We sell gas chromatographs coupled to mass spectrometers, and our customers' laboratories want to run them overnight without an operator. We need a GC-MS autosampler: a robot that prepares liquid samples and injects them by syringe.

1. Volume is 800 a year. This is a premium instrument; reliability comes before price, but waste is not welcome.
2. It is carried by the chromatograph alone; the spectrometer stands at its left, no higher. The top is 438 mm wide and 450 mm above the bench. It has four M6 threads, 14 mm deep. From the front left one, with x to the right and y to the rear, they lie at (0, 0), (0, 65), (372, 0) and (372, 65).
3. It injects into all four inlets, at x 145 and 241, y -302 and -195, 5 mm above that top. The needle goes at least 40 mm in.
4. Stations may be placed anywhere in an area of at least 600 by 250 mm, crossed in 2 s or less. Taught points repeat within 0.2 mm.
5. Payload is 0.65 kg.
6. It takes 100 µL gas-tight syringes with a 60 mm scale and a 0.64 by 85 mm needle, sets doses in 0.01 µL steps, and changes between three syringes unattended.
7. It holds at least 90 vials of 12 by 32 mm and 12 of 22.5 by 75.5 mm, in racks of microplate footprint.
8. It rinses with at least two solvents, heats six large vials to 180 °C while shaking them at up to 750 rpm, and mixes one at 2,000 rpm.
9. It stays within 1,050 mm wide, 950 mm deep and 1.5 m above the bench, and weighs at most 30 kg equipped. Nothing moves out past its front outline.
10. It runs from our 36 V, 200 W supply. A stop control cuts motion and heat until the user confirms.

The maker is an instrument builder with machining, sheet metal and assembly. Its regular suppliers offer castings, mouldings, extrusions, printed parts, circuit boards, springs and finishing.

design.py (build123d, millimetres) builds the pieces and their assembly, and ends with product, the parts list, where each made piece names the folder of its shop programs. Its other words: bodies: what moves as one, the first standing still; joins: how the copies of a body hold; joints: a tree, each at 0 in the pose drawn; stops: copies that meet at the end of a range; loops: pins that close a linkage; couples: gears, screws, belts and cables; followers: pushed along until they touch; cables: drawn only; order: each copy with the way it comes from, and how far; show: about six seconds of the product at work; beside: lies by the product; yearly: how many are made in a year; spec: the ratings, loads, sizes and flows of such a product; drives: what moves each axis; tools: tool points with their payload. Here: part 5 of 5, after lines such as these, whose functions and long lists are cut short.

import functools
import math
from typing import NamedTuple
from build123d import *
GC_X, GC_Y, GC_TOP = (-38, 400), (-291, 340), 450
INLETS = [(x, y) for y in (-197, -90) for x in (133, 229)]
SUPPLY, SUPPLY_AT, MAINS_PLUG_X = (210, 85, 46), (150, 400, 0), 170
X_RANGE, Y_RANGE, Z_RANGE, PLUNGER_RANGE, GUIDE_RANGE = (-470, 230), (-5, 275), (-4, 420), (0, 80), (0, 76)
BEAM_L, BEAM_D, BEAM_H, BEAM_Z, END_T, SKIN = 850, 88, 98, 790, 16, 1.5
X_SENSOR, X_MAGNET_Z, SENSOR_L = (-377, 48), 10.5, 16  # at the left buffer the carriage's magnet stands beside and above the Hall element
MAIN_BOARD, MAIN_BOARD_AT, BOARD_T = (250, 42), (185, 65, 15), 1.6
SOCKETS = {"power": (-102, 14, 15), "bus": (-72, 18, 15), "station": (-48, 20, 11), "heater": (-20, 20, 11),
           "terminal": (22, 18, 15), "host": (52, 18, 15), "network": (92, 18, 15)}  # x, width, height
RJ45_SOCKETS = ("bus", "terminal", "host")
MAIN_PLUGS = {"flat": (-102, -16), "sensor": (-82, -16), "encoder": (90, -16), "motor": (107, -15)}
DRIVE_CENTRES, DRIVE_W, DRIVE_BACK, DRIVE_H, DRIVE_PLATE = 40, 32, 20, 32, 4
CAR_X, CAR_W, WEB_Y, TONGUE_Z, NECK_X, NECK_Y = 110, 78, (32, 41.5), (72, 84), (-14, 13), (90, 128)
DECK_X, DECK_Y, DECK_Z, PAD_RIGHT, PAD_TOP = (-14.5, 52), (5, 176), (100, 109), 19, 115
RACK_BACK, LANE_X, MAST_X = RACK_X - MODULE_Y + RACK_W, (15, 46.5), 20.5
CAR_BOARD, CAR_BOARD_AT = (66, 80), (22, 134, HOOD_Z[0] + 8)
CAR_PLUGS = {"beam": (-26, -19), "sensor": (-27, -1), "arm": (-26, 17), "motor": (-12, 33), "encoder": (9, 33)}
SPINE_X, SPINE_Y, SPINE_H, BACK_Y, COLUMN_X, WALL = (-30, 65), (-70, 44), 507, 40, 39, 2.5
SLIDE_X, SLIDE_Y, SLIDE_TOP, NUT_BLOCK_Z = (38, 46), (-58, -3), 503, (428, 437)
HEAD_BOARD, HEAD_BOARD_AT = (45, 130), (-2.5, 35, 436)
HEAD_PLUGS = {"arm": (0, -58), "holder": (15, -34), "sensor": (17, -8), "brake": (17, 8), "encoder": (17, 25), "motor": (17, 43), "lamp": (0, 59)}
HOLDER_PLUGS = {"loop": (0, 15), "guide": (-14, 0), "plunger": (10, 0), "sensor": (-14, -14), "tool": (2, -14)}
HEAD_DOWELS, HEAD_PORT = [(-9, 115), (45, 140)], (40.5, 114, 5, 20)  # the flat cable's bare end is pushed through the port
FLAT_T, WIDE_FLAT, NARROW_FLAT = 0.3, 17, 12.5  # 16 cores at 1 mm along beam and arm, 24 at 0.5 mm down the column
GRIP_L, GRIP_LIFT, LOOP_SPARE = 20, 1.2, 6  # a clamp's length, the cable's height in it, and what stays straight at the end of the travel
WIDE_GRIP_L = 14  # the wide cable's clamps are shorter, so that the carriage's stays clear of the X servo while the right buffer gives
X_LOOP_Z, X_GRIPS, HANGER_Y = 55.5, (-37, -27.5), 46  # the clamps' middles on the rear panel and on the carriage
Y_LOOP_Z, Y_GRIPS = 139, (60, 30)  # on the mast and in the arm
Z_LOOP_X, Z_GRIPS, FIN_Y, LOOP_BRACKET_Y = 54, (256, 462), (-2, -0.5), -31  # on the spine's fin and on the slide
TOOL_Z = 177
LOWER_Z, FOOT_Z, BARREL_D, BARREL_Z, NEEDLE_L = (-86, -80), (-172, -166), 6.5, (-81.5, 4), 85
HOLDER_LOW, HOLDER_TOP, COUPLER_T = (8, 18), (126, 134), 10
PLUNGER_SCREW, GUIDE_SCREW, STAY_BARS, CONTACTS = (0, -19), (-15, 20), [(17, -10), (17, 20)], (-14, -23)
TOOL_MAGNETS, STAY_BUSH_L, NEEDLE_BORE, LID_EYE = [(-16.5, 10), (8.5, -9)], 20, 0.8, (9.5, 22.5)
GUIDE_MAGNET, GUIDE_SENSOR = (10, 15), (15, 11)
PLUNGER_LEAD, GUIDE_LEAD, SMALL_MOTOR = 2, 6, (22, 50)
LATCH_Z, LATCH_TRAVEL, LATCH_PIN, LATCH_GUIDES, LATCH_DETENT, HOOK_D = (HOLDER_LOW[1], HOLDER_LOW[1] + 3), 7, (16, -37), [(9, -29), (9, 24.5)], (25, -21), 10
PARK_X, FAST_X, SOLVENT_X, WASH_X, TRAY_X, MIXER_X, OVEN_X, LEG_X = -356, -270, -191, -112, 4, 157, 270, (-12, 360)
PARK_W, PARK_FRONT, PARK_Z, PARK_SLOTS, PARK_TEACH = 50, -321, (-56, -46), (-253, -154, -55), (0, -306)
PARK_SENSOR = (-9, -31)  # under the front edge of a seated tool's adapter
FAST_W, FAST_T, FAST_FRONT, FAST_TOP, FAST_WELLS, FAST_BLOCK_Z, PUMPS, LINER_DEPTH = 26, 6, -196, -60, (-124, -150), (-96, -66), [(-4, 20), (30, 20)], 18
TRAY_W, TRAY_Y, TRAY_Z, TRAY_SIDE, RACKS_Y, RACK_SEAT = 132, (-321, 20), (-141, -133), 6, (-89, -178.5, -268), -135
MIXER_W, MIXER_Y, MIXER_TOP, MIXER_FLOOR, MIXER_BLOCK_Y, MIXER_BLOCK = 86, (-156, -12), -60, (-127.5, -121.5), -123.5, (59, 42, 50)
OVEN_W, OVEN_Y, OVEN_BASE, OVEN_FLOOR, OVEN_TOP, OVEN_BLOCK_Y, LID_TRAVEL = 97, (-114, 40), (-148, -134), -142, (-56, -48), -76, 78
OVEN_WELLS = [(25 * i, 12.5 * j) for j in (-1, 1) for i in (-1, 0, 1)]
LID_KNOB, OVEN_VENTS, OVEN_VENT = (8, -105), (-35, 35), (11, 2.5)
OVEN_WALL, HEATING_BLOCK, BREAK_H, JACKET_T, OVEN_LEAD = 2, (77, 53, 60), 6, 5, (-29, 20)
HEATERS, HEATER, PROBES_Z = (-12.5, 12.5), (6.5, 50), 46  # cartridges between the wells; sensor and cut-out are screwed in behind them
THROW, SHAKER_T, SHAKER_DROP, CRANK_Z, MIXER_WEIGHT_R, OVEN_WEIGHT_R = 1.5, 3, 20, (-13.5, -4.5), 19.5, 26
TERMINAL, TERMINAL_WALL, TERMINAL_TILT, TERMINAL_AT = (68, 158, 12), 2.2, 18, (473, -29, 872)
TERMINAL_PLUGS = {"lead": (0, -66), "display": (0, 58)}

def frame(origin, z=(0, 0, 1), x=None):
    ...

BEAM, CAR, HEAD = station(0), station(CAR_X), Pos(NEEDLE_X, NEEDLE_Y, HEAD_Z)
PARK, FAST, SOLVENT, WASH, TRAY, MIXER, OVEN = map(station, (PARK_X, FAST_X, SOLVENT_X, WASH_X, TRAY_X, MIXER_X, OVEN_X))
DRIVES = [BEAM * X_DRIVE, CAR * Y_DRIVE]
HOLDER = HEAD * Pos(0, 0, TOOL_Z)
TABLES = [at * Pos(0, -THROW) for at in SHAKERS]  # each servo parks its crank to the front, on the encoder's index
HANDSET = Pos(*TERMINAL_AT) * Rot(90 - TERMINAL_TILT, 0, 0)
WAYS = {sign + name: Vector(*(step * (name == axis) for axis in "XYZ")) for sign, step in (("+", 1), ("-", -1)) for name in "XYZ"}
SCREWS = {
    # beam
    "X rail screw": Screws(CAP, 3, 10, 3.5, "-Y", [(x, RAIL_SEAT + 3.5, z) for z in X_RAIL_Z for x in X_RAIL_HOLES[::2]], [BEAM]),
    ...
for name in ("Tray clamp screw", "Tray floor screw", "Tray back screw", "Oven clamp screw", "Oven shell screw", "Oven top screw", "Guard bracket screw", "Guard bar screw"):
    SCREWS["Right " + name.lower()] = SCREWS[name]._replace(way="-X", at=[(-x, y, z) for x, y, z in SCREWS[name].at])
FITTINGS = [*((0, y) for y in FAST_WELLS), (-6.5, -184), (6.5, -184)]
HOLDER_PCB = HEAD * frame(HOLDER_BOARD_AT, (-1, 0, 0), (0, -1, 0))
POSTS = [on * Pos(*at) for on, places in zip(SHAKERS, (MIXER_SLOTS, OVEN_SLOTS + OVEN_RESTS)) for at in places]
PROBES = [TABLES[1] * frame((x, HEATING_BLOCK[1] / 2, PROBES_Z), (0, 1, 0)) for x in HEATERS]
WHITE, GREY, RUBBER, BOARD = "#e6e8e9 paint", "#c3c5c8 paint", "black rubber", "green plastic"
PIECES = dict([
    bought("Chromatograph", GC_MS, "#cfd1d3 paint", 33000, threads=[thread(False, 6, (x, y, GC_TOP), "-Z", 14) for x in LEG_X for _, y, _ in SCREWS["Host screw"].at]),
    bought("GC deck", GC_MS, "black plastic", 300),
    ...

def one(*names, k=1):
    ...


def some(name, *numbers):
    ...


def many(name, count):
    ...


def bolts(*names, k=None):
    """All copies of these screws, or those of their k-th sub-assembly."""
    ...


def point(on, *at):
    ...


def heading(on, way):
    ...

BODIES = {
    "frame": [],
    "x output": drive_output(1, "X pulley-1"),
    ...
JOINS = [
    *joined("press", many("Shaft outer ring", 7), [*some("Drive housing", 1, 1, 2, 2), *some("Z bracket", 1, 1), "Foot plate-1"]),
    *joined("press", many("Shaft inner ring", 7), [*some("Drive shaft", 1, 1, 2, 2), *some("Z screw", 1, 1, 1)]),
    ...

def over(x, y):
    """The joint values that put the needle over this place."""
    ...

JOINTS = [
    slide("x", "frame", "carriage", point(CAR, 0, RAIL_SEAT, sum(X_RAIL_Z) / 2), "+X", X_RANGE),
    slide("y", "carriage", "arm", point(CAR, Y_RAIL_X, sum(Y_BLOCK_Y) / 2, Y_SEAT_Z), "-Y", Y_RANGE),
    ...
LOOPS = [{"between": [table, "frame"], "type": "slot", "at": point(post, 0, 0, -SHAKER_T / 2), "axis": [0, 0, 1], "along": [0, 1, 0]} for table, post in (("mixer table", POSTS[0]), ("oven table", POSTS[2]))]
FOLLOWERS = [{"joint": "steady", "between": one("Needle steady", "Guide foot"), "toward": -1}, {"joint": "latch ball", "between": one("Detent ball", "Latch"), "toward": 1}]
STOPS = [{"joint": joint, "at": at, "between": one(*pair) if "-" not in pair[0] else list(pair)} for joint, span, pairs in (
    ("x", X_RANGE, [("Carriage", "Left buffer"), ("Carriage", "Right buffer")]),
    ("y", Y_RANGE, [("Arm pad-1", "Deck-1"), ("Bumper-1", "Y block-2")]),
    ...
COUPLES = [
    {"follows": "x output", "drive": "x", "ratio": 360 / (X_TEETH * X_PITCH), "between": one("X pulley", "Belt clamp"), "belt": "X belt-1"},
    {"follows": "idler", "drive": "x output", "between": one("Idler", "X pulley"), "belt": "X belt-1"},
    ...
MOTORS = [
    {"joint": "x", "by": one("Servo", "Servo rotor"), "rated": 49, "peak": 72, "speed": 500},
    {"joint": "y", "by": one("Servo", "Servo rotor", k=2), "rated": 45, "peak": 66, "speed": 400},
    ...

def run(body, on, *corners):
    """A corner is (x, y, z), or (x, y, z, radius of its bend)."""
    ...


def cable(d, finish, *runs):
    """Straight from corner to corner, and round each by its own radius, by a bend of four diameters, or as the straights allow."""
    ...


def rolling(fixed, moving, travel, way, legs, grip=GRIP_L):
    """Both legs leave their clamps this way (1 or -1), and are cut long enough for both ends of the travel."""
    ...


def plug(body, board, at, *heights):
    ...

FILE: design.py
def from_socket(name, drop=-20):
    x, z = MAIN_BOARD_AT[0] + SOCKETS[name][0], MAIN_BOARD_AT[2] + BOARD_T + 5
    return run("frame", BEAM, (x, BEAM_D - (10 if name in RJ45_SOCKETS else 3), z), (x, BEAM_D + 22, z), (x, BEAM_D + 22, drop))


MAIN_PCB, CAR_PCB, HEAD_PCB = BEAM * Pos(*MAIN_BOARD_AT), CAR * Pos(*CAR_BOARD_AT), HEAD * frame(HEAD_BOARD_AT, (0, -1, 0))
FLAT, WIRE, TUBE = "#d9d6cc plastic", "black rubber", "white plastic"
X_LEGS, Y_LEGS, Z_LEGS = (BEAM_D - SKIN - GRIP_LIFT, HANGER_Y + SKIN + GRIP_LIFT), (MAST_X - GRIP_LIFT, LANE_X[1] - GRIP_LIFT), (FIN_Y[0] - GRIP_LIFT, LOOP_BRACKET_Y + GRIP_LIFT)
X_BEND, X_TIP = rolling(X_GRIPS[0], CAR_X + X_GRIPS[1], X_RANGE, -1, X_LEGS, WIDE_GRIP_L)
Y_BEND, Y_TIP = rolling(*Y_GRIPS, [-y for y in Y_RANGE], 1, Y_LEGS, WIDE_GRIP_L)
Z_BEND, Z_TIP = rolling(*Z_GRIPS, [-z for z in Z_RANGE], -1, Z_LEGS)
X_FEED, ON_WALL = MAIN_BOARD_AT[0] + MAIN_PLUGS["flat"][0], BACK_Y - 0.4
CABLES = [
    cable(6.5, WIRE, run("frame", Pos(*SUPPLY_AT), (SUPPLY[0] / 2, 0, 18), (MAINS_PLUG_X, 0, 18))),
    cable(5, WIRE, from_socket("power"), run("frame", Location(), (83, 150, 720), (83, 370, 520), (10, 370, 300), (10, SUPPLY_AT[1], 23), (SUPPLY_AT[0] - SUPPLY[0] / 2, SUPPLY_AT[1], 23))),
    cable(4, WIRE, from_socket("host"), run("frame", Location(), (237, 150, 720), (237, 375, 520), (237, 375, 400), (237, GC_Y[1], 400))),
    cable(4, GREY, from_socket("terminal", -12), run("frame", BEAM, (400, 110, -12), (462, 70, -12)), run("frame", HANDSET, (-14, -80, -36), (-10, -106, -16), (7, -106, -16), (*TERMINAL_PLUGS["lead"], -32), (*TERMINAL_PLUGS["lead"], -2))),
    # The heater lead ends on the hot block: its cores and sheath are PTFE, for 250 C.
    cable(4, "black plastic", from_socket("heater", -40), run("frame", OVEN, (-70, 85, -172), (*OVEN_LEAD, -180), (*OVEN_LEAD, -92), (-12, -2, -86)), run("oven table", PROBES[1], (0, 0, 26), (0, 0, 12))),
    # Glass-fibre insulated leads of sensor and cartridges; they join the four-core heater lead at the cut-out's terminals.
    cable(2.5, WIRE, run("oven table", PROBES[0], (0, 0, 10), (0, 0, 20)), run("oven table", PROBES[1], (4, 0, 20), (4, 0, 12))),
    *(cable(1.5, FLAT, run("oven table", TABLES[1], (x + side, 0, BREAK_H + 4), (x + side, 0, 2.5, 3), (x + side, 46, 2.5), (HEATERS[1] + x / 5 + side, 46, PROBES_Z - 4), (HEATERS[1] + x / 5 + side, 38.5, PROBES_Z - 4)))
      for x in HEATERS for side in (-1, 1)),
    cable(4, WIRE, from_socket("station", -34), run("frame", OVEN, (-72, 96, -168), (-10, 40, -176), (0, 0, -176), (0, OVEN_BLOCK_Y + 14, -176))),
    cable(4, WIRE, from_socket("station", -30), run("frame", MIXER, (-22, 70, -72), (-22, 70, -147), (-22, -50, -147), (0, -85, -147), (0, MIXER_BLOCK_Y + 14, -147))),
    *(cable(2.5, WIRE, from_socket("station", -16), run("frame", FAST, (x, 110, -16), (x, 84, -86), (x + 6, y, -86), (x + 6, y, -70))) for x, y in PUMPS),
    cable(2, WIRE, from_socket("bus", -10), run("frame", PARK, (-9, 110, -10), (-9, 84, -62), (-18, 60, -62), (-18, PARK_SLOTS[0] - 20, -62)), run("frame", PARK * Pos(0, PARK_SLOTS[0]), (*PARK_SENSOR, -66), (*PARK_SENSOR, PARK_Z[1] - 3))),
    *(cable(2, WIRE, run("frame", PARK * Pos(0, y), (-18, -10, -62), (*PARK_SENSOR, -68), (*PARK_SENSOR, PARK_Z[1] - 3))) for y in PARK_SLOTS[1:]),
    *(cable(3.2, TUBE, run("frame", FAST, (x, y - 5, -78), (x, y - 5, -100), (lane, -12, -100), (lane, well + 46, -104), (lane, well + 24, -136), (0, well, -136), (0, well, FAST_BLOCK_Z[0] - 20)))
      for (x, y), well, lane in zip(PUMPS, FAST_WELLS, (-6, -11))),
    # beam
    cable(3, WIRE, plug("frame", MAIN_PCB, MAIN_PLUGS["motor"], 5, 15), run("frame", DRIVES[0], (DRIVE_CENTRES + 16, 16, 24))),
    cable(2.5, WIRE, plug("frame", MAIN_PCB, MAIN_PLUGS["encoder"], 5, 21), run("frame", DRIVES[0], (DRIVE_CENTRES + 19.5, 9.5, 28))),
    cable(2.5, WIRE, plug("frame", MAIN_PCB, MAIN_PLUGS["sensor"], 5, 16), run("frame", BEAM, (96, 45.5, 33), (56, 45.5, 33), (46, 46, 5), (X_SENSOR[0] + SENSOR_L / 2, X_SENSOR[1], 5))),
    cable(FLAT_T, FLAT, plug("frame", MAIN_PCB, MAIN_PLUGS["flat"], 5, 21.5),
          run("frame", BEAM, (X_FEED, 77.5, 38.1), (X_FEED, 77.5, 46), (X_FEED, X_LEGS[0], 49), (X_FEED, X_LEGS[0], X_LOOP_Z), (X_TIP, X_LEGS[0], X_LOOP_Z, X_BEND)),
          run("carriage", CAR, (X_TIP - CAR_X, X_LEGS[1], X_LOOP_Z, X_BEND), (-23, X_LEGS[1], X_LOOP_Z), (-23, X_LEGS[1], 69.8), (-23, 67, 69.8), (-4, 78, 71.6), (-4, 90.5, 71.6), (-4, 90.5, 56), (-4, 115, 56)),
          plug("carriage", CAR_PCB, CAR_PLUGS["beam"], 5)),
    # carriage and arm
    cable(3, WIRE, plug("carriage", CAR_PCB, CAR_PLUGS["motor"], 5, 41), run("carriage", CAR, (17.5, 164, 86))),
    cable(2.5, WIRE, plug("carriage", CAR_PCB, CAR_PLUGS["encoder"], 5, 10), run("carriage", CAR, (31, 177, 62), (31, 177, 84), (31, 171, 92))),
    cable(2.5, WIRE, plug("carriage", CAR_PCB, CAR_PLUGS["sensor"], 5, 37),
          run("carriage", CAR, (6, 137, 96), (6, 137, 110.9, 4), (21.5, 134, 110.5), (21.5, 90, 110.5), (31.5, 80, 110.5), (31.5, 74, 114), (31.5, 46, 114), (34, 32, 111), (34, DECK_Y[0] + 18, 111))),
    cable(FLAT_T, FLAT, plug("carriage", CAR_PCB, CAR_PLUGS["arm"], 5, 69.4),
          run("carriage", CAR, (20.3, 151, 112), (20.3, 151, 121.5), (20.3, 80, 121.5), (Y_LEGS[0], 72, 121.5), (Y_LEGS[0], Y_GRIPS[0], 121.5), (Y_LEGS[0], Y_GRIPS[0], Y_LOOP_Z), (Y_LEGS[0], Y_TIP, Y_LOOP_Z, Y_BEND)),
          run("arm", CAR, (Y_LEGS[1], Y_TIP, Y_LOOP_Z, Y_BEND), (Y_LEGS[1], 14, Y_LOOP_Z), (41.5, 2, Y_LOOP_Z)),
          run("arm", HEAD, (HEAD_PORT[0], ON_WALL, HEAD_PORT[1]), (4, ON_WALL, HEAD_PORT[1]), (-2.5, ON_WALL, 369.5), (-2.5, 23.4, 369.5)), plug("arm", HEAD_PCB, HEAD_PLUGS["arm"], 10, 5)),
    # head
    cable(3, WIRE, plug("arm", HEAD_PCB, HEAD_PLUGS["motor"], 5, 20), run("arm", HEAD, (12, 13, 505), (24.5, 13, 505))),
    cable(2, WIRE, plug("arm", HEAD_PCB, HEAD_PLUGS["encoder"], 5, 26), run("arm", HEAD, (8, 7, 478), (8, 12, 520), (26, 12, 520))),
    cable(1.5, WIRE, plug("arm", HEAD_PCB, HEAD_PLUGS["brake"], 5, 32), run("arm", HEAD, (4, 1, 470), (4, 17, 514), (23.6, 17, 514))),
    cable(2.5, WIRE, plug("arm", HEAD_PCB, HEAD_PLUGS["sensor"], 5, 14), run("arm", HEAD, (19, 19.4, NUT_BLOCK_Z[1] + 1), (23.5, 36, NUT_BLOCK_Z[1] + 1))),
    *(cable(1.2, finish, plug("arm", HEAD_PCB, (HEAD_PLUGS["lamp"][0] + x, HEAD_PLUGS["lamp"][1]), 5, 40), run("arm", HEAD, (30 + x, -40, 514), (53 + x, -50, 514), (53 + x, SPINE_Y[0] + 5, 514)))
      for x, finish in ((-1, "red rubber"), (1, WIRE))),
    cable(FLAT_T, FLAT, plug("arm", HEAD_PCB, HEAD_PLUGS["holder"], 5, 10),
          run("arm", HEAD, (22, 23.4, 402), (22, ON_WALL, 402), (62.1, ON_WALL, 402), (62.1, 0, 402), (Z_LOOP_X, 0, 402), (Z_LOOP_X, 0, 278), (47.2, 0, 278), (47.2, -2.6, 278),
              (Z_LOOP_X, Z_LEGS[0], 278), (Z_LOOP_X, Z_LEGS[0], Z_TIP, Z_BEND)),
          run("holder", HEAD, (Z_LOOP_X, Z_LEGS[1], Z_TIP, Z_BEND), (Z_LOOP_X, Z_LEGS[1], Z_GRIPS[1] + 3), (20, Z_LEGS[1], Z_GRIPS[1] + 3)), plug("holder", HOLDER_PCB, HOLDER_PLUGS["loop"], 11.4, 5)),
    cable(3, WIRE, plug("holder", HOLDER_PCB, HOLDER_PLUGS["plunger"], 5, 31), run("holder", HEAD, (0, -40, 378), (*PLUNGER_SCREW, 378), (*PLUNGER_SCREW, TOOL_Z + HOLDER_TOP[1] + SMALL_MOTOR[1]))),
    cable(3, WIRE, plug("holder", HOLDER_PCB, HOLDER_PLUGS["guide"], 5, 16), run("holder", HEAD, (15, 2, 360), (4, 12, 378), (*GUIDE_SCREW, 378), (*GUIDE_SCREW, TOOL_Z + HOLDER_TOP[1] + SMALL_MOTOR[1]))),
    cable(2.5, WIRE, plug("holder", HOLDER_PCB, HOLDER_PLUGS["sensor"], 5, 12), run("holder", HEAD, (20, 9, 335), (27, GUIDE_SENSOR[1], 322)),
          run("holder", HOLDER, (27, GUIDE_SENSOR[1], HOLDER_TOP[0] - 2), (GUIDE_SENSOR[0] + SENSOR_L / 2, GUIDE_SENSOR[1], HOLDER_TOP[0] - 2))),
    cable(2, WIRE, plug("holder", HOLDER_PCB, HOLDER_PLUGS["tool"], 5, 12),
          run("holder", HEAD, (19.4, -32.5, 324), (30, -2, 322), (30, -2, 203), (30, -31, 203), (CONTACTS[0], -31, 203), (*CONTACTS, 203), (*CONTACTS, TOOL_Z + HOLDER_LOW[1]))),

    cable(FLAT_T, FLAT, plug("frame", HANDSET, TERMINAL_PLUGS["display"], 1), run("frame", HANDSET, (0, 66, BOARD_T + 1), (0, 66, TERMINAL[2] - TERMINAL_WALL - 3))),
]


# ---- Order of assembly
def put(copies, way="+Z", travel=40, on=Location()):
    return {"put": [copies] if isinstance(copies, str) else copies, "from": heading(on, way), "travel": travel}


def first(copy):
    return {"put": [copy] if isinstance(copy, str) else copy}


def along(copy, *path):
    return {"put": [copy], "path": [list(move) for move in path]}


def wound(copy):
    return {"put": [copy], "in_place": "wound"}


def fasten(name, k=None):
    s = SCREWS[name]
    return put(bolts(name, k=k), tuple(-WAYS[s.way]), s.length + s.sunk + 2, s.frames[(k or 1) - 1])


def fasten_both(name):
    return [fasten(name), fasten("Right " + name.lower())]


def group(name, *steps):
    return {"group": name, "steps": list(steps)}


def bearing(name, k, way, on=Location(), travel=10):
    return put(one(f"{name} outer ring", f"{name} inner ring", k=k), way, travel, on)


def drive_unit(k, wheel):
    """The shaft goes into the first bearing with the anvil under its inner ring; then it stands on the anvil, and a sleeve presses both rings of the second."""
    on = DRIVES[k - 1]
    return [first(f"Drive housing-{k}"), bearing("Shaft", 2 * k - 1, "-Z", on), put(f"Drive shaft-{k}", "+Z", 50, on), bearing("Shaft", 2 * k, "+Z", on, 30),
            put(wheel, "+Z", 25, on), fasten("Hub set screw", k), put(one("Servo", "Servo rotor", k=k), "+Z", 45, on), fasten("Servo screw", k),
            put(f"Large pulley-{k}", "-Z", 15, on), {**fasten("Wheel set screw", k), "travel": 20}, put(f"Small pulley-{k}", "-Z", 15, on), wound(f"Stage belt-{k}")]


def tool(k):
    """The syringe goes in last, from above, under a nut that fingers turn."""
    return group(f"tool {k}", first(f"Tool adapter-{k}"), put(f"Guide bush-{2 * k - 1}", travel=10), put(some("Park pin", 3 * k - 2, 3 * k - 1, 3 * k), "-Z", 8),
                 put([*one("Body stud", "Tool board", k=k), *some("Tool magnet", 2 * k - 1, 2 * k)], travel=10), put(f"Tool spine-{k}", "-Z", 20), fasten("Adapter screw", k),
                 put(f"@lower plate {k}", "-Z", 20), fasten("Lower plate screw", k), put(f"@needle guide {k}", "-Z", 200), put(f"Guide collar-{k}", travel=25), put(f"Guide stud-{k}", travel=8),
                 put(one("Syringe barrel", "Needle", k=k), travel=185), put(f"Barrel cushion-{k}", travel=10), put(f"Retaining nut-{k}", travel=10), put(f"Plunger-{k}", travel=100), put(f"Plunger stud-{k}", travel=8))


def lower_plate(k):
    return group(f"lower plate {k}", first(f"Lower plate-{k}"), put(f"Guide bush-{2 * k}", travel=10), put(f"Steady pin-{k}", travel=50), put(f"Needle steady-{k}", "-Z", 10))


def needle_guide(k):
    return group(f"needle guide {k}", first(f"Guide foot-{k}"), put(f"Vial magnet-{k}", "-Z", 10), put(f"Foot insert-{k}", "-Z", 15), put(one("Clock rod", "Guide bar", k=k), travel=20), fasten("Guide foot screw", k))


def coupler_group(name, k, *more):
    return group(name.lower(), first(f"{name} coupler-1"), put(one("Stay bush", "Socket", k=k), travel=20), put(f"Socket magnet-{k}", "-Z", 25), put([f"{name} nut-1", *more], travel=15))


def shaker_motor(k):
    return [put(one("Shaker motor", "Shaker rotor", k=k), "-Z", 20), fasten("Shaker motor screw", k)]


def table_on_posts(name, posts, bushes):
    return [put(some("Thrust washer", *posts), travel=25), put(some("Slot bush", *bushes), travel=25), put(name),
            put(some("Thrust washer", *(k + len(POSTS) for k in posts)), travel=25), put(some("Table washer", *posts), travel=25)]


def detent(k):
    return put(one("Detent", "Detent ball", k=k), "-Z", 15)


def hang(name, *clamps):
    """Hooks a station behind the dovetail from below, and draws its claws tight."""
    return [along("@" + name, (0, 4, 0), (0, 0, -12), (0, -120, 0)), put(some("Claw", *clamps), "-Y", 30), *(fasten("Claw screw", k) for k in clamps)]


def glassware(*names, count):
    return [put(one(*names, k=k), travel=90) for k in range(1, count + 1)]


ORDER = [
    first([*one("Chromatograph", "GC deck", "GC band", "GC latch", "GC bezel", "GC screen", "Spectrometer", "MS bay", "MS valve", "MS lever", "MS screen"), *many("GC module", 4), *many("GC inlet", 4)]),
    put(one("Power supply", "Mains plug"), "+Y", 60),
    *(step for k in (1, 2) for step in (
        group(f"leg {k}", first(f"Leg-{k}"), put(f"Leg foot-{k}", "-Z"), fasten("Leg screw", k), put(f"Clamp-{k}"), fasten("Clamp screw", k)), put(f"@leg {k}"), fasten("Host screw", k))),
    # beam
    group("x drive", *drive_unit(1, "X pulley-1"), put("Right end-1", "+X"), fasten("X drive screw"), put("Right buffer-1", "-X", 12)),
    group("idler", first("Idler-1"), bearing("Idler", 1, "-Y"), bearing("Idler", 2, "+Y")),
    group("tensioner", first("Tensioner-1"), put("Idler shim-1", "+Y", 10), put("@idler", "+Y", 20), fasten("Idler screw"), put("Idler nut-1", "-Y", 10)),
    group("carriage", first("Carriage-1"), put("Home magnet-1", "+Y", 10), put(many("X block", 4), "-Y", 20), fasten("X block screw")),
    group("left end", first("Left end-1"), put("Left buffer-1", "+X", 12)),
    group("rear panel", first("Rear panel-1"), put("Trough-1", "-Y", 20), fasten("Trough screw"), put("Cable clamp-1", "-Y", 20)),
    group("hanger", first("Hanger-1"), put("Cable clamp-2", "+Y", 25)),
    group("beam", first("Beam-1"), put(many("X rail", 2), "+X", BEAM_L), fasten("X rail screw"), put("@tensioner", "+Y", 80), fasten("Tensioner screw"),
          put(["Home sensor-1", *many("Board post", 6)], travel=100), fasten("Sensor screw", 1), along("Main board-1", (0, 0, 2), (0, 60, 0)), fasten("Main board screw"),
          put("@x drive", "+X", 120), fasten("Right end screw"), wound("X belt-1"), put("Belt clamp-1", "+Y", 70), put("@carriage", "-X", 570), fasten("Belt clamp screw"),
          put("@rear panel", "+Y", 60), fasten("Rear panel screw"), along("@hanger", (-30, 0, 0), (0, 0, 60)), fasten("Hanger screw"),
          put("Beam cover-1", "-X", BEAM_L), fasten("Beam cover screw"), put("@left end", "-X"), fasten("Left end screw")),
    along("@beam", (0, -4, 0), (0, 0, 60)), put(many("Claw", 2), "-Y", 30), fasten("Claw screw", 1), fasten("Claw screw", 2),
    # cross arm
    group("y drive", *drive_unit(2, "Pinion-1"), put("Deck-1", travel=30), fasten("Y drive screw"), put(["Cable mast-1", "Home sensor-2"]), fasten("Mast screw"), fasten("Sensor screw", 2), put("Cable clamp-3", "-X", 40)),
    group("arm plate", first("Arm plate-1"), put(many("Head dowel", 2), "-Y", 10), put(["Arm pad-1", "Home magnet-2"], "+Y", 10)),
    group("arm cap", first("Arm cap-1"), put("Bumper-1", "-Y", 10)),
    group("cross arm", first("Cross arm-1"), put(one("Y rail", "Y rack"), "-Z"), fasten("Y rail screw"), fasten("Rack screw"), put(many("Y block", 2), "-Y", 130), put("Cable clamp-4", "-Y", 50),
          put("@arm plate", "-Y"), fasten("Arm plate screw"), put("@arm cap", "+Y"), fasten("Arm cap screw"), put("@y drive", "-Z", 60), fasten("Y block screw")),
    group("riser", first("Riser-1"), put(many("Saddle dowel", 2), travel=25)), put("@riser"), put("@cross arm", travel=70), fasten("Saddle screw"),
    group("hood", first("Hood-1"), put(many("Hood post", 4), "-Z", 12), put("Carriage board-1", travel=70), fasten("Carriage board screw")),
    put("@hood", "-Z", 80), fasten("Hood screw"),
    # head
    coupler_group("Plunger", 1), coupler_group("Guide", 2, "Home magnet-4"),
    group("holder top", first("Holder top-1"), put(["Bumper-2", "Home sensor-4"], "-Z", 15), fasten("Sensor screw", 4),
          put(one("Plunger motor", "Plunger screw"), travel=130), put(one("Guide motor", "Guide screw"), travel=130), fasten("Small motor screw")),
    group("slide", first("Slide-1"), put([*some("Head post", 5, 6, 7), *many("Nut block dowel", 2)], "-X", 12), put("Holder board-1", "-X", 20), fasten("Holder board screw"),
          put("Loop bracket-1", "-X", 30), fasten("Loop bracket screw"), put("Narrow cable clamp-2", "+Y", 30)),
    group("holder", first("Holder bottom-1"), bearing("Screw", 1, "+Z"), bearing("Screw", 2, "+Z"), put(one("Holder bush", "Clock dowel", "Contact block"), travel=15), put(many("Holder magnet", 2), "-Z", 10),
          put("Latch-1", travel=15), put(many("Shoulder screw", 2), travel=12), put("Latch pin-1", "-Z", 25), fasten("Latch pin screw"),
          put(many("Stay bar", 2)), fasten("Stay foot screw"), put("@plunger", travel=120), put("@guide", travel=120), put("@holder top", travel=130), fasten("Stay top screw"),
          put("@slide", "+X"), fasten("Holder screw")),
    group("z bracket", first("Z bracket-1"), bearing("Shaft", 5, "-Z"), bearing("Shaft", 6, "+Z", travel=45), put("Thin bumper-1", "-Z", 10)),
    group("z drive", first(one("Z screw", "Z nut")), put("Nut block-1", "-Z", 450), fasten("Z nut screw"), put("Home magnet-3", travel=10), put("@z bracket", travel=50), put("Z lock nut-1", travel=45), put("Z coupling-1", travel=40),
          put(one("Z motor", "Z rotor"), travel=30), fasten("Z motor screw"), fasten("Coupling set screw")),
    group("foot plate", first("Foot plate-1"), bearing("Shaft", 7, "+Z"), put("Thin bumper-2", travel=10)),
    group("head cap", first("Head cap-1"), put("Status lamp-1", "-Y", 15)),
    group("head", first("Spine-1"), put(["Z rail-1", *many("Z block", 2)], "-X", 100), fasten("Z rail screw"), put("Home sensor-3", "-Y", 120), fasten("Sensor screw", 3),
          put("Narrow cable clamp-1", travel=270), put("@holder", travel=345), fasten("Z block screw"), along("@z drive", (-6, 0, 0), (0, 0, 520)), fasten("Z bracket screw"), fasten("Nut block screw"), put("@foot plate", "-Z", 30), fasten("Foot plate screw"),
          put(many("Head post", 4), "-Y", 120), put("Head board-1", "-Y", 120), fasten("Head board screw")),
    put("@head", "-Y", 40), fasten("Head screw"),
    *(step for k in (1, 2, 3) for step in (needle_guide(k), lower_plate(k), tool(k))),
    {**along("@tool 1", (0, 0, -45), (0, -120, 0)), "aside": {copy: [0, -LATCH_TRAVEL, 0] for copy in BODIES["latch"]}}, detent(1),
    put(one("Head cover", "Window"), "-Y", 130), fasten("Head cover screw"), fasten("Window screw"), put("@head cap", travel=60), fasten("Head cap screw"),
    # stations
    group("park", first("Park plate-1"), put([*many("Park sensor", 3), "Teach ring-1", "Park riser-1"]), put("Wide clamp-1"), fasten("Park clamp screw"), put("Park rib-1", "+X"), fasten("Park rib screw")),
    along("@park", (0, 4, 0), (0, 0, -12), (0, -120, 0)), put("Wide claw-1", "-Y", 30), fasten("Claw screw", 11), fasten("Claw screw", 12),
    group("wash block", first("Wash block-1"), put(many("Wash liner", 2), travel=25), put(many("Wash fitting", 4), "-Z", 10)),
    group("fast wash", first("Pump box-1"), put(many("Wash pump", 2), "-Z", 45), fasten("Pump set screw"), put("Wash arm-1"), put("Clamp-3"), fasten("Pump box screw"), put("@wash block", "-Z"), fasten("Wash block screw")),
    *hang("fast wash", 3),
    group("solvent station", first("Solvent post-1"), put("Clamp-4"), fasten("Clamp screw", 3), put("Solvent bar-1", "-Z"), fasten("Solvent bar screw"), put(many("Bottle seat", 3)), fasten("Seat screw")),
    *hang("solvent station", 4),
    group("wash station", first("Wash bar-1"), put("Wash post-1"), fasten("Wash toe screw"), put("Clamp-5"), fasten("Wash clamp screw")),
    *hang("wash station", 5),
    group("tray holder", first("Tray floor-1"), put("Left tray side-1", "-X"), put("Right tray side-1", "+X"), *fasten_both("Tray floor screw"), put("Tray back-1", travel=150), *fasten_both("Tray back screw"),
          put(some("Clamp", 7, 8)), *fasten_both("Tray clamp screw")),
    *hang("tray holder", 7, 8),
    group("mixer table", first("Shaker plate-1"), bearing("Crank", 1, "-Z"), put("Eccentric-1", "-Z", 12)),  # pressed in with the anvil on the inner ring
    group("mixer", first("Mixer base-1"), *shaker_motor(1), put([*many("Mixer table post", 2), *many("Cover spacer", 3)], travel=25), *table_on_posts("@mixer table", (1, 2), (1, 2)),
          fasten("Mixer table screw"), fasten("Eccentric set screw", 1), put("Mixer block-1"), fasten("Mixer block screw"), put("Mixer cover-1", travel=75), fasten("Mixer cover screw"),
          put(["Teach ring-2", "Mixer post-1"]), fasten("Mixer base screw"), put("Clamp-6"), fasten("Clamp screw", 4)),
    *hang("mixer", 6),
    group("oven drive", first("Motor plate-1"), *shaker_motor(2), put("Crank-1", travel=12), fasten("Eccentric set screw", 2)),
    group("oven table", first("Oven table-1"), bearing("Crank", 2, "-Z")),
    group("heating block", first("Heating block-1"), put(many("Heater", 2), travel=60), put(one("Temperature sensor", "Cut-out"), "+Y", 10), wound("Jacket-1")),
    group("oven top", first("Oven top-1"), put("Oven lid-1", "-Y", 170), fasten("Lid stop screw"), put("Lid knob-1", travel=10)),
    group("incubator", first("Oven base-1"), put("@oven drive", "-Z", 25), fasten("Motor plate screw"), put([*many("Table post", 4), "Grommet-1"], travel=25),
          *table_on_posts("@oven table", (3, 4, 5, 6), (3, 4)), fasten("Table post screw"), put(many("Heat break", 2), travel=25), put("@heating block"), {**fasten("Heating block screw"), "travel": 40},
          put("Oven shell-1", travel=100), *fasten_both("Oven shell screw"), put("@oven top", travel=30), *fasten_both("Oven top screw"),
          put("Left oven bracket-1", "-X"), put("Right oven bracket-1", "+X"), fasten("Oven base screw"), put(some("Clamp", 9, 10)), *fasten_both("Oven clamp screw")),
    *hang("incubator", 9, 10),
    # guard and terminal
    put("Left guard bracket-1", "-X"), put("Right guard bracket-1", "+X"), *fasten_both("Guard bracket screw"),
    group("guard", first("Guard front-1"), put("Guard corner-1", "-X"), put("Guard corner-2", "+X"), put(one("Left guard side", "Right guard side"), "+Y"), fasten("Corner screw")),
    put("@guard", "-Y", 480), *({**step, "travel": 30} for step in fasten_both("Guard bar screw")),
    put("Terminal bracket-1", "+X"), fasten("Terminal bracket screw"),
    put("Terminal back-1", on=HANDSET), fasten("Terminal back screw"), put("Grommet-2", on=HANDSET),
    group("terminal board", first("Terminal board-1"), put(one("Wheel encoder", "Encoder shaft"), on=HANDSET), put("Keymat-1", on=HANDSET)),
    group("terminal front", first("Terminal front-1"), put("Display-1", "-Z", on=HANDSET), put("@terminal board", "-Z", on=HANDSET), put("Wheel-1", on=HANDSET)),
    put("@terminal front", on=HANDSET), fasten("Terminal screw"),
    # what the user sets in
    *(along(f"@tool {k}", (0, -LATCH_TRAVEL, 0), (0, 0, 200)) for k in (2, 3)), *(detent(k) for k in (2, 3, 4)),
    put([*many("Small rack", 2), "Large rack-1"]),
    *glassware("Sample vial", "Vial cap", "Vial septum", count=15), *glassware("Wash vial", "Wash vial cap", "Wash septum", count=5), *glassware("Solvent bottle", "Bottle cap", "Bottle septum", count=3),
]

# ---- One injection: draw from a vial, slip the magnet off its cap, inject 45 deep into the front inlet, open the incubator and reach into a rear well
VIAL_Z, PIERCE, INLET_Z, INJECT, KNOB_Z, WELL_Z = 82, 55, 360, 52, 57.5, 74.5
KNOB = (OVEN_X + LID_KNOB[0] - LID_EYE[0], LID_KNOB[1] - LID_EYE[1])
SHOW = [
    {"move": over(TRAY_X, RACKS_Y[2]), "seconds": 0.7},
    {"move": {"z": VIAL_Z}, "seconds": 0.4},
    {"move": {"z": VIAL_Z + PIERCE, "guide": PIERCE}, "seconds": 0.3},
    {"move": {"plunger": 55}, "seconds": 0.6},
    {"move": {"z": VIAL_Z, "guide": 0}, "seconds": 0.3},
    {"move": over(TRAY_X + 12.5, RACKS_Y[2] + 13.5), "seconds": 0.2},
    {"move": {"z": 0}, "seconds": 0.3},
    {"move": {**over(*INLETS[0]), "mixer eccentric": 1080, "oven crank": 720}, "seconds": 0.6},
    {"move": {"z": INLET_Z}, "seconds": 1.2},
    {"move": {"z": INLET_Z + INJECT, "guide": INJECT}, "seconds": 0.3},
    {"move": {"plunger": 0}, "seconds": 0.6},
    {"move": {"z": INLET_Z, "guide": 0}, "seconds": 0.3},
    {"move": {"z": 0}, "seconds": 1.2},
    {"move": over(*KNOB), "seconds": 0.4},
    {"move": {"z": KNOB_Z}, "seconds": 0.3},
    {"move": {**over(KNOB[0], KNOB[1] + LID_TRAVEL), "lid": LID_TRAVEL}, "seconds": 0.5},
    {"move": {"z": KNOB_Z - 15}, "seconds": 0.15},
    {"move": over(OVEN_X + OVEN_WELLS[4][0], OVEN_BLOCK_Y - THROW + OVEN_WELLS[4][1]), "seconds": 0.15},
    {"move": {"z": WELL_Z}, "seconds": 0.2},
]

product = {
    "name": "Autosampler",
    "yearly": 800,
    "pieces": PIECES,
    "bodies": BODIES,
    "joins": JOINS,
    "joints": JOINTS,
    "loops": LOOPS,
    "stops": STOPS,
    "followers": FOLLOWERS,
    "couples": COUPLES,
    "drives": MOTORS,
    "tools": [{"on": "Holder bottom-1", "at": point(HOLDER, 0, 0, FOOT_Z[0]), "payload_kg": 0.65}],
    # Rails: 36 V 5.5 A from the desktop supply, by a Mini-Fit plug that fits no other socket; main, carriage and head board each make 3.3 V, 0.5 A, from VL (36 V, unswitched, fuse 0.5 A).
    #   VM, 36 V, feeds the drives and the heater. The main board's relay opens it on the terminal's stop key, a broken terminal lead or a reset of the controller, and stays open until the user confirms.
    #   Its branch fuses: flat loops 3.15 A, heaters 3.15 A, mixer and agitator 1 A, pumps 0.5 A, Z brake 0.5 A.
    #   X and Y never run together with Z, and the heaters pause while both speed up, so the supply sees 175 W at most.
    # X motor (1.7 A, peak 2.5 A) and encoder, X home sensor: DRV8313 and inputs on the main board, by their own leads.
    # Y motor (1.7 A, peak 2.5 A) and encoder, Y home sensor: DRV8313 and inputs on the carriage board, fed by the beam's flat loop (16 cores at 1.0, high-flex).
    # Z motor (1.4 A, peak 2.1 A), encoder and brake (0.15 A), Z home sensor, lamp: DRV8313, MOSFET and inputs on the head board, fed by the arm's flat loop (likewise).
    # Plunger and guide motors (0.6 A, peak 1 A) and encoders, guide sensor, tool memory: two DRV8313 and inputs on the head board, by the column's flat loop (24 cores at 0.5) and the holder board's plugs.
    # Mixer and agitator servos (0.25 A): supply and bus by the station leads; each holds its speed and parks on its index. Wash pumps (0.11 A): MOSFETs on the main board; park sensors: the bus lead.
    # Heaters (2.2 A together, in series with the cut-out) and the block's Pt1000: MOSFET and clamped input on the main board, by the heater lead.
    # Terminal with its stop key, and the chromatograph's ready and start lines: their own sockets on the main board.
    "cables": CABLES,
    "order": ORDER,
    "show": SHOW,
    "beside": one("Power supply", "Mains plug"),
    # Estimated: the equipped sampler weighs about 26 kg; the chromatograph that carries it 35 kg, the spectrometer 43 kg, the supply 1.1 kg.
    # Each wash pump draws from the laboratory's solvent line by its rear nipple; the front fittings take the laboratory's waste line
    "spec": {"grams": 104300, "volts": 36, "watts": 200, "hot": {"Heater-1": 210, "Heater-2": 210},
             "flows": [{"of": "solvent", "bar": 0.5, "in": point(FAST, 0, y, FAST_BLOCK_Z[0] - 19), "out": point(FAST, 0, y, FAST_BLOCK_Z[1] - 4), "bore": 1.5} for y in FAST_WELLS]
             + [{"of": "solvent", "in": point(FAST, x, y, FAST_BLOCK_Z[1] - 6), "out": point(FAST, x, y, FAST_BLOCK_Z[0] - 19), "bore": 1.5} for x, y in FITTINGS[2:]]},
}
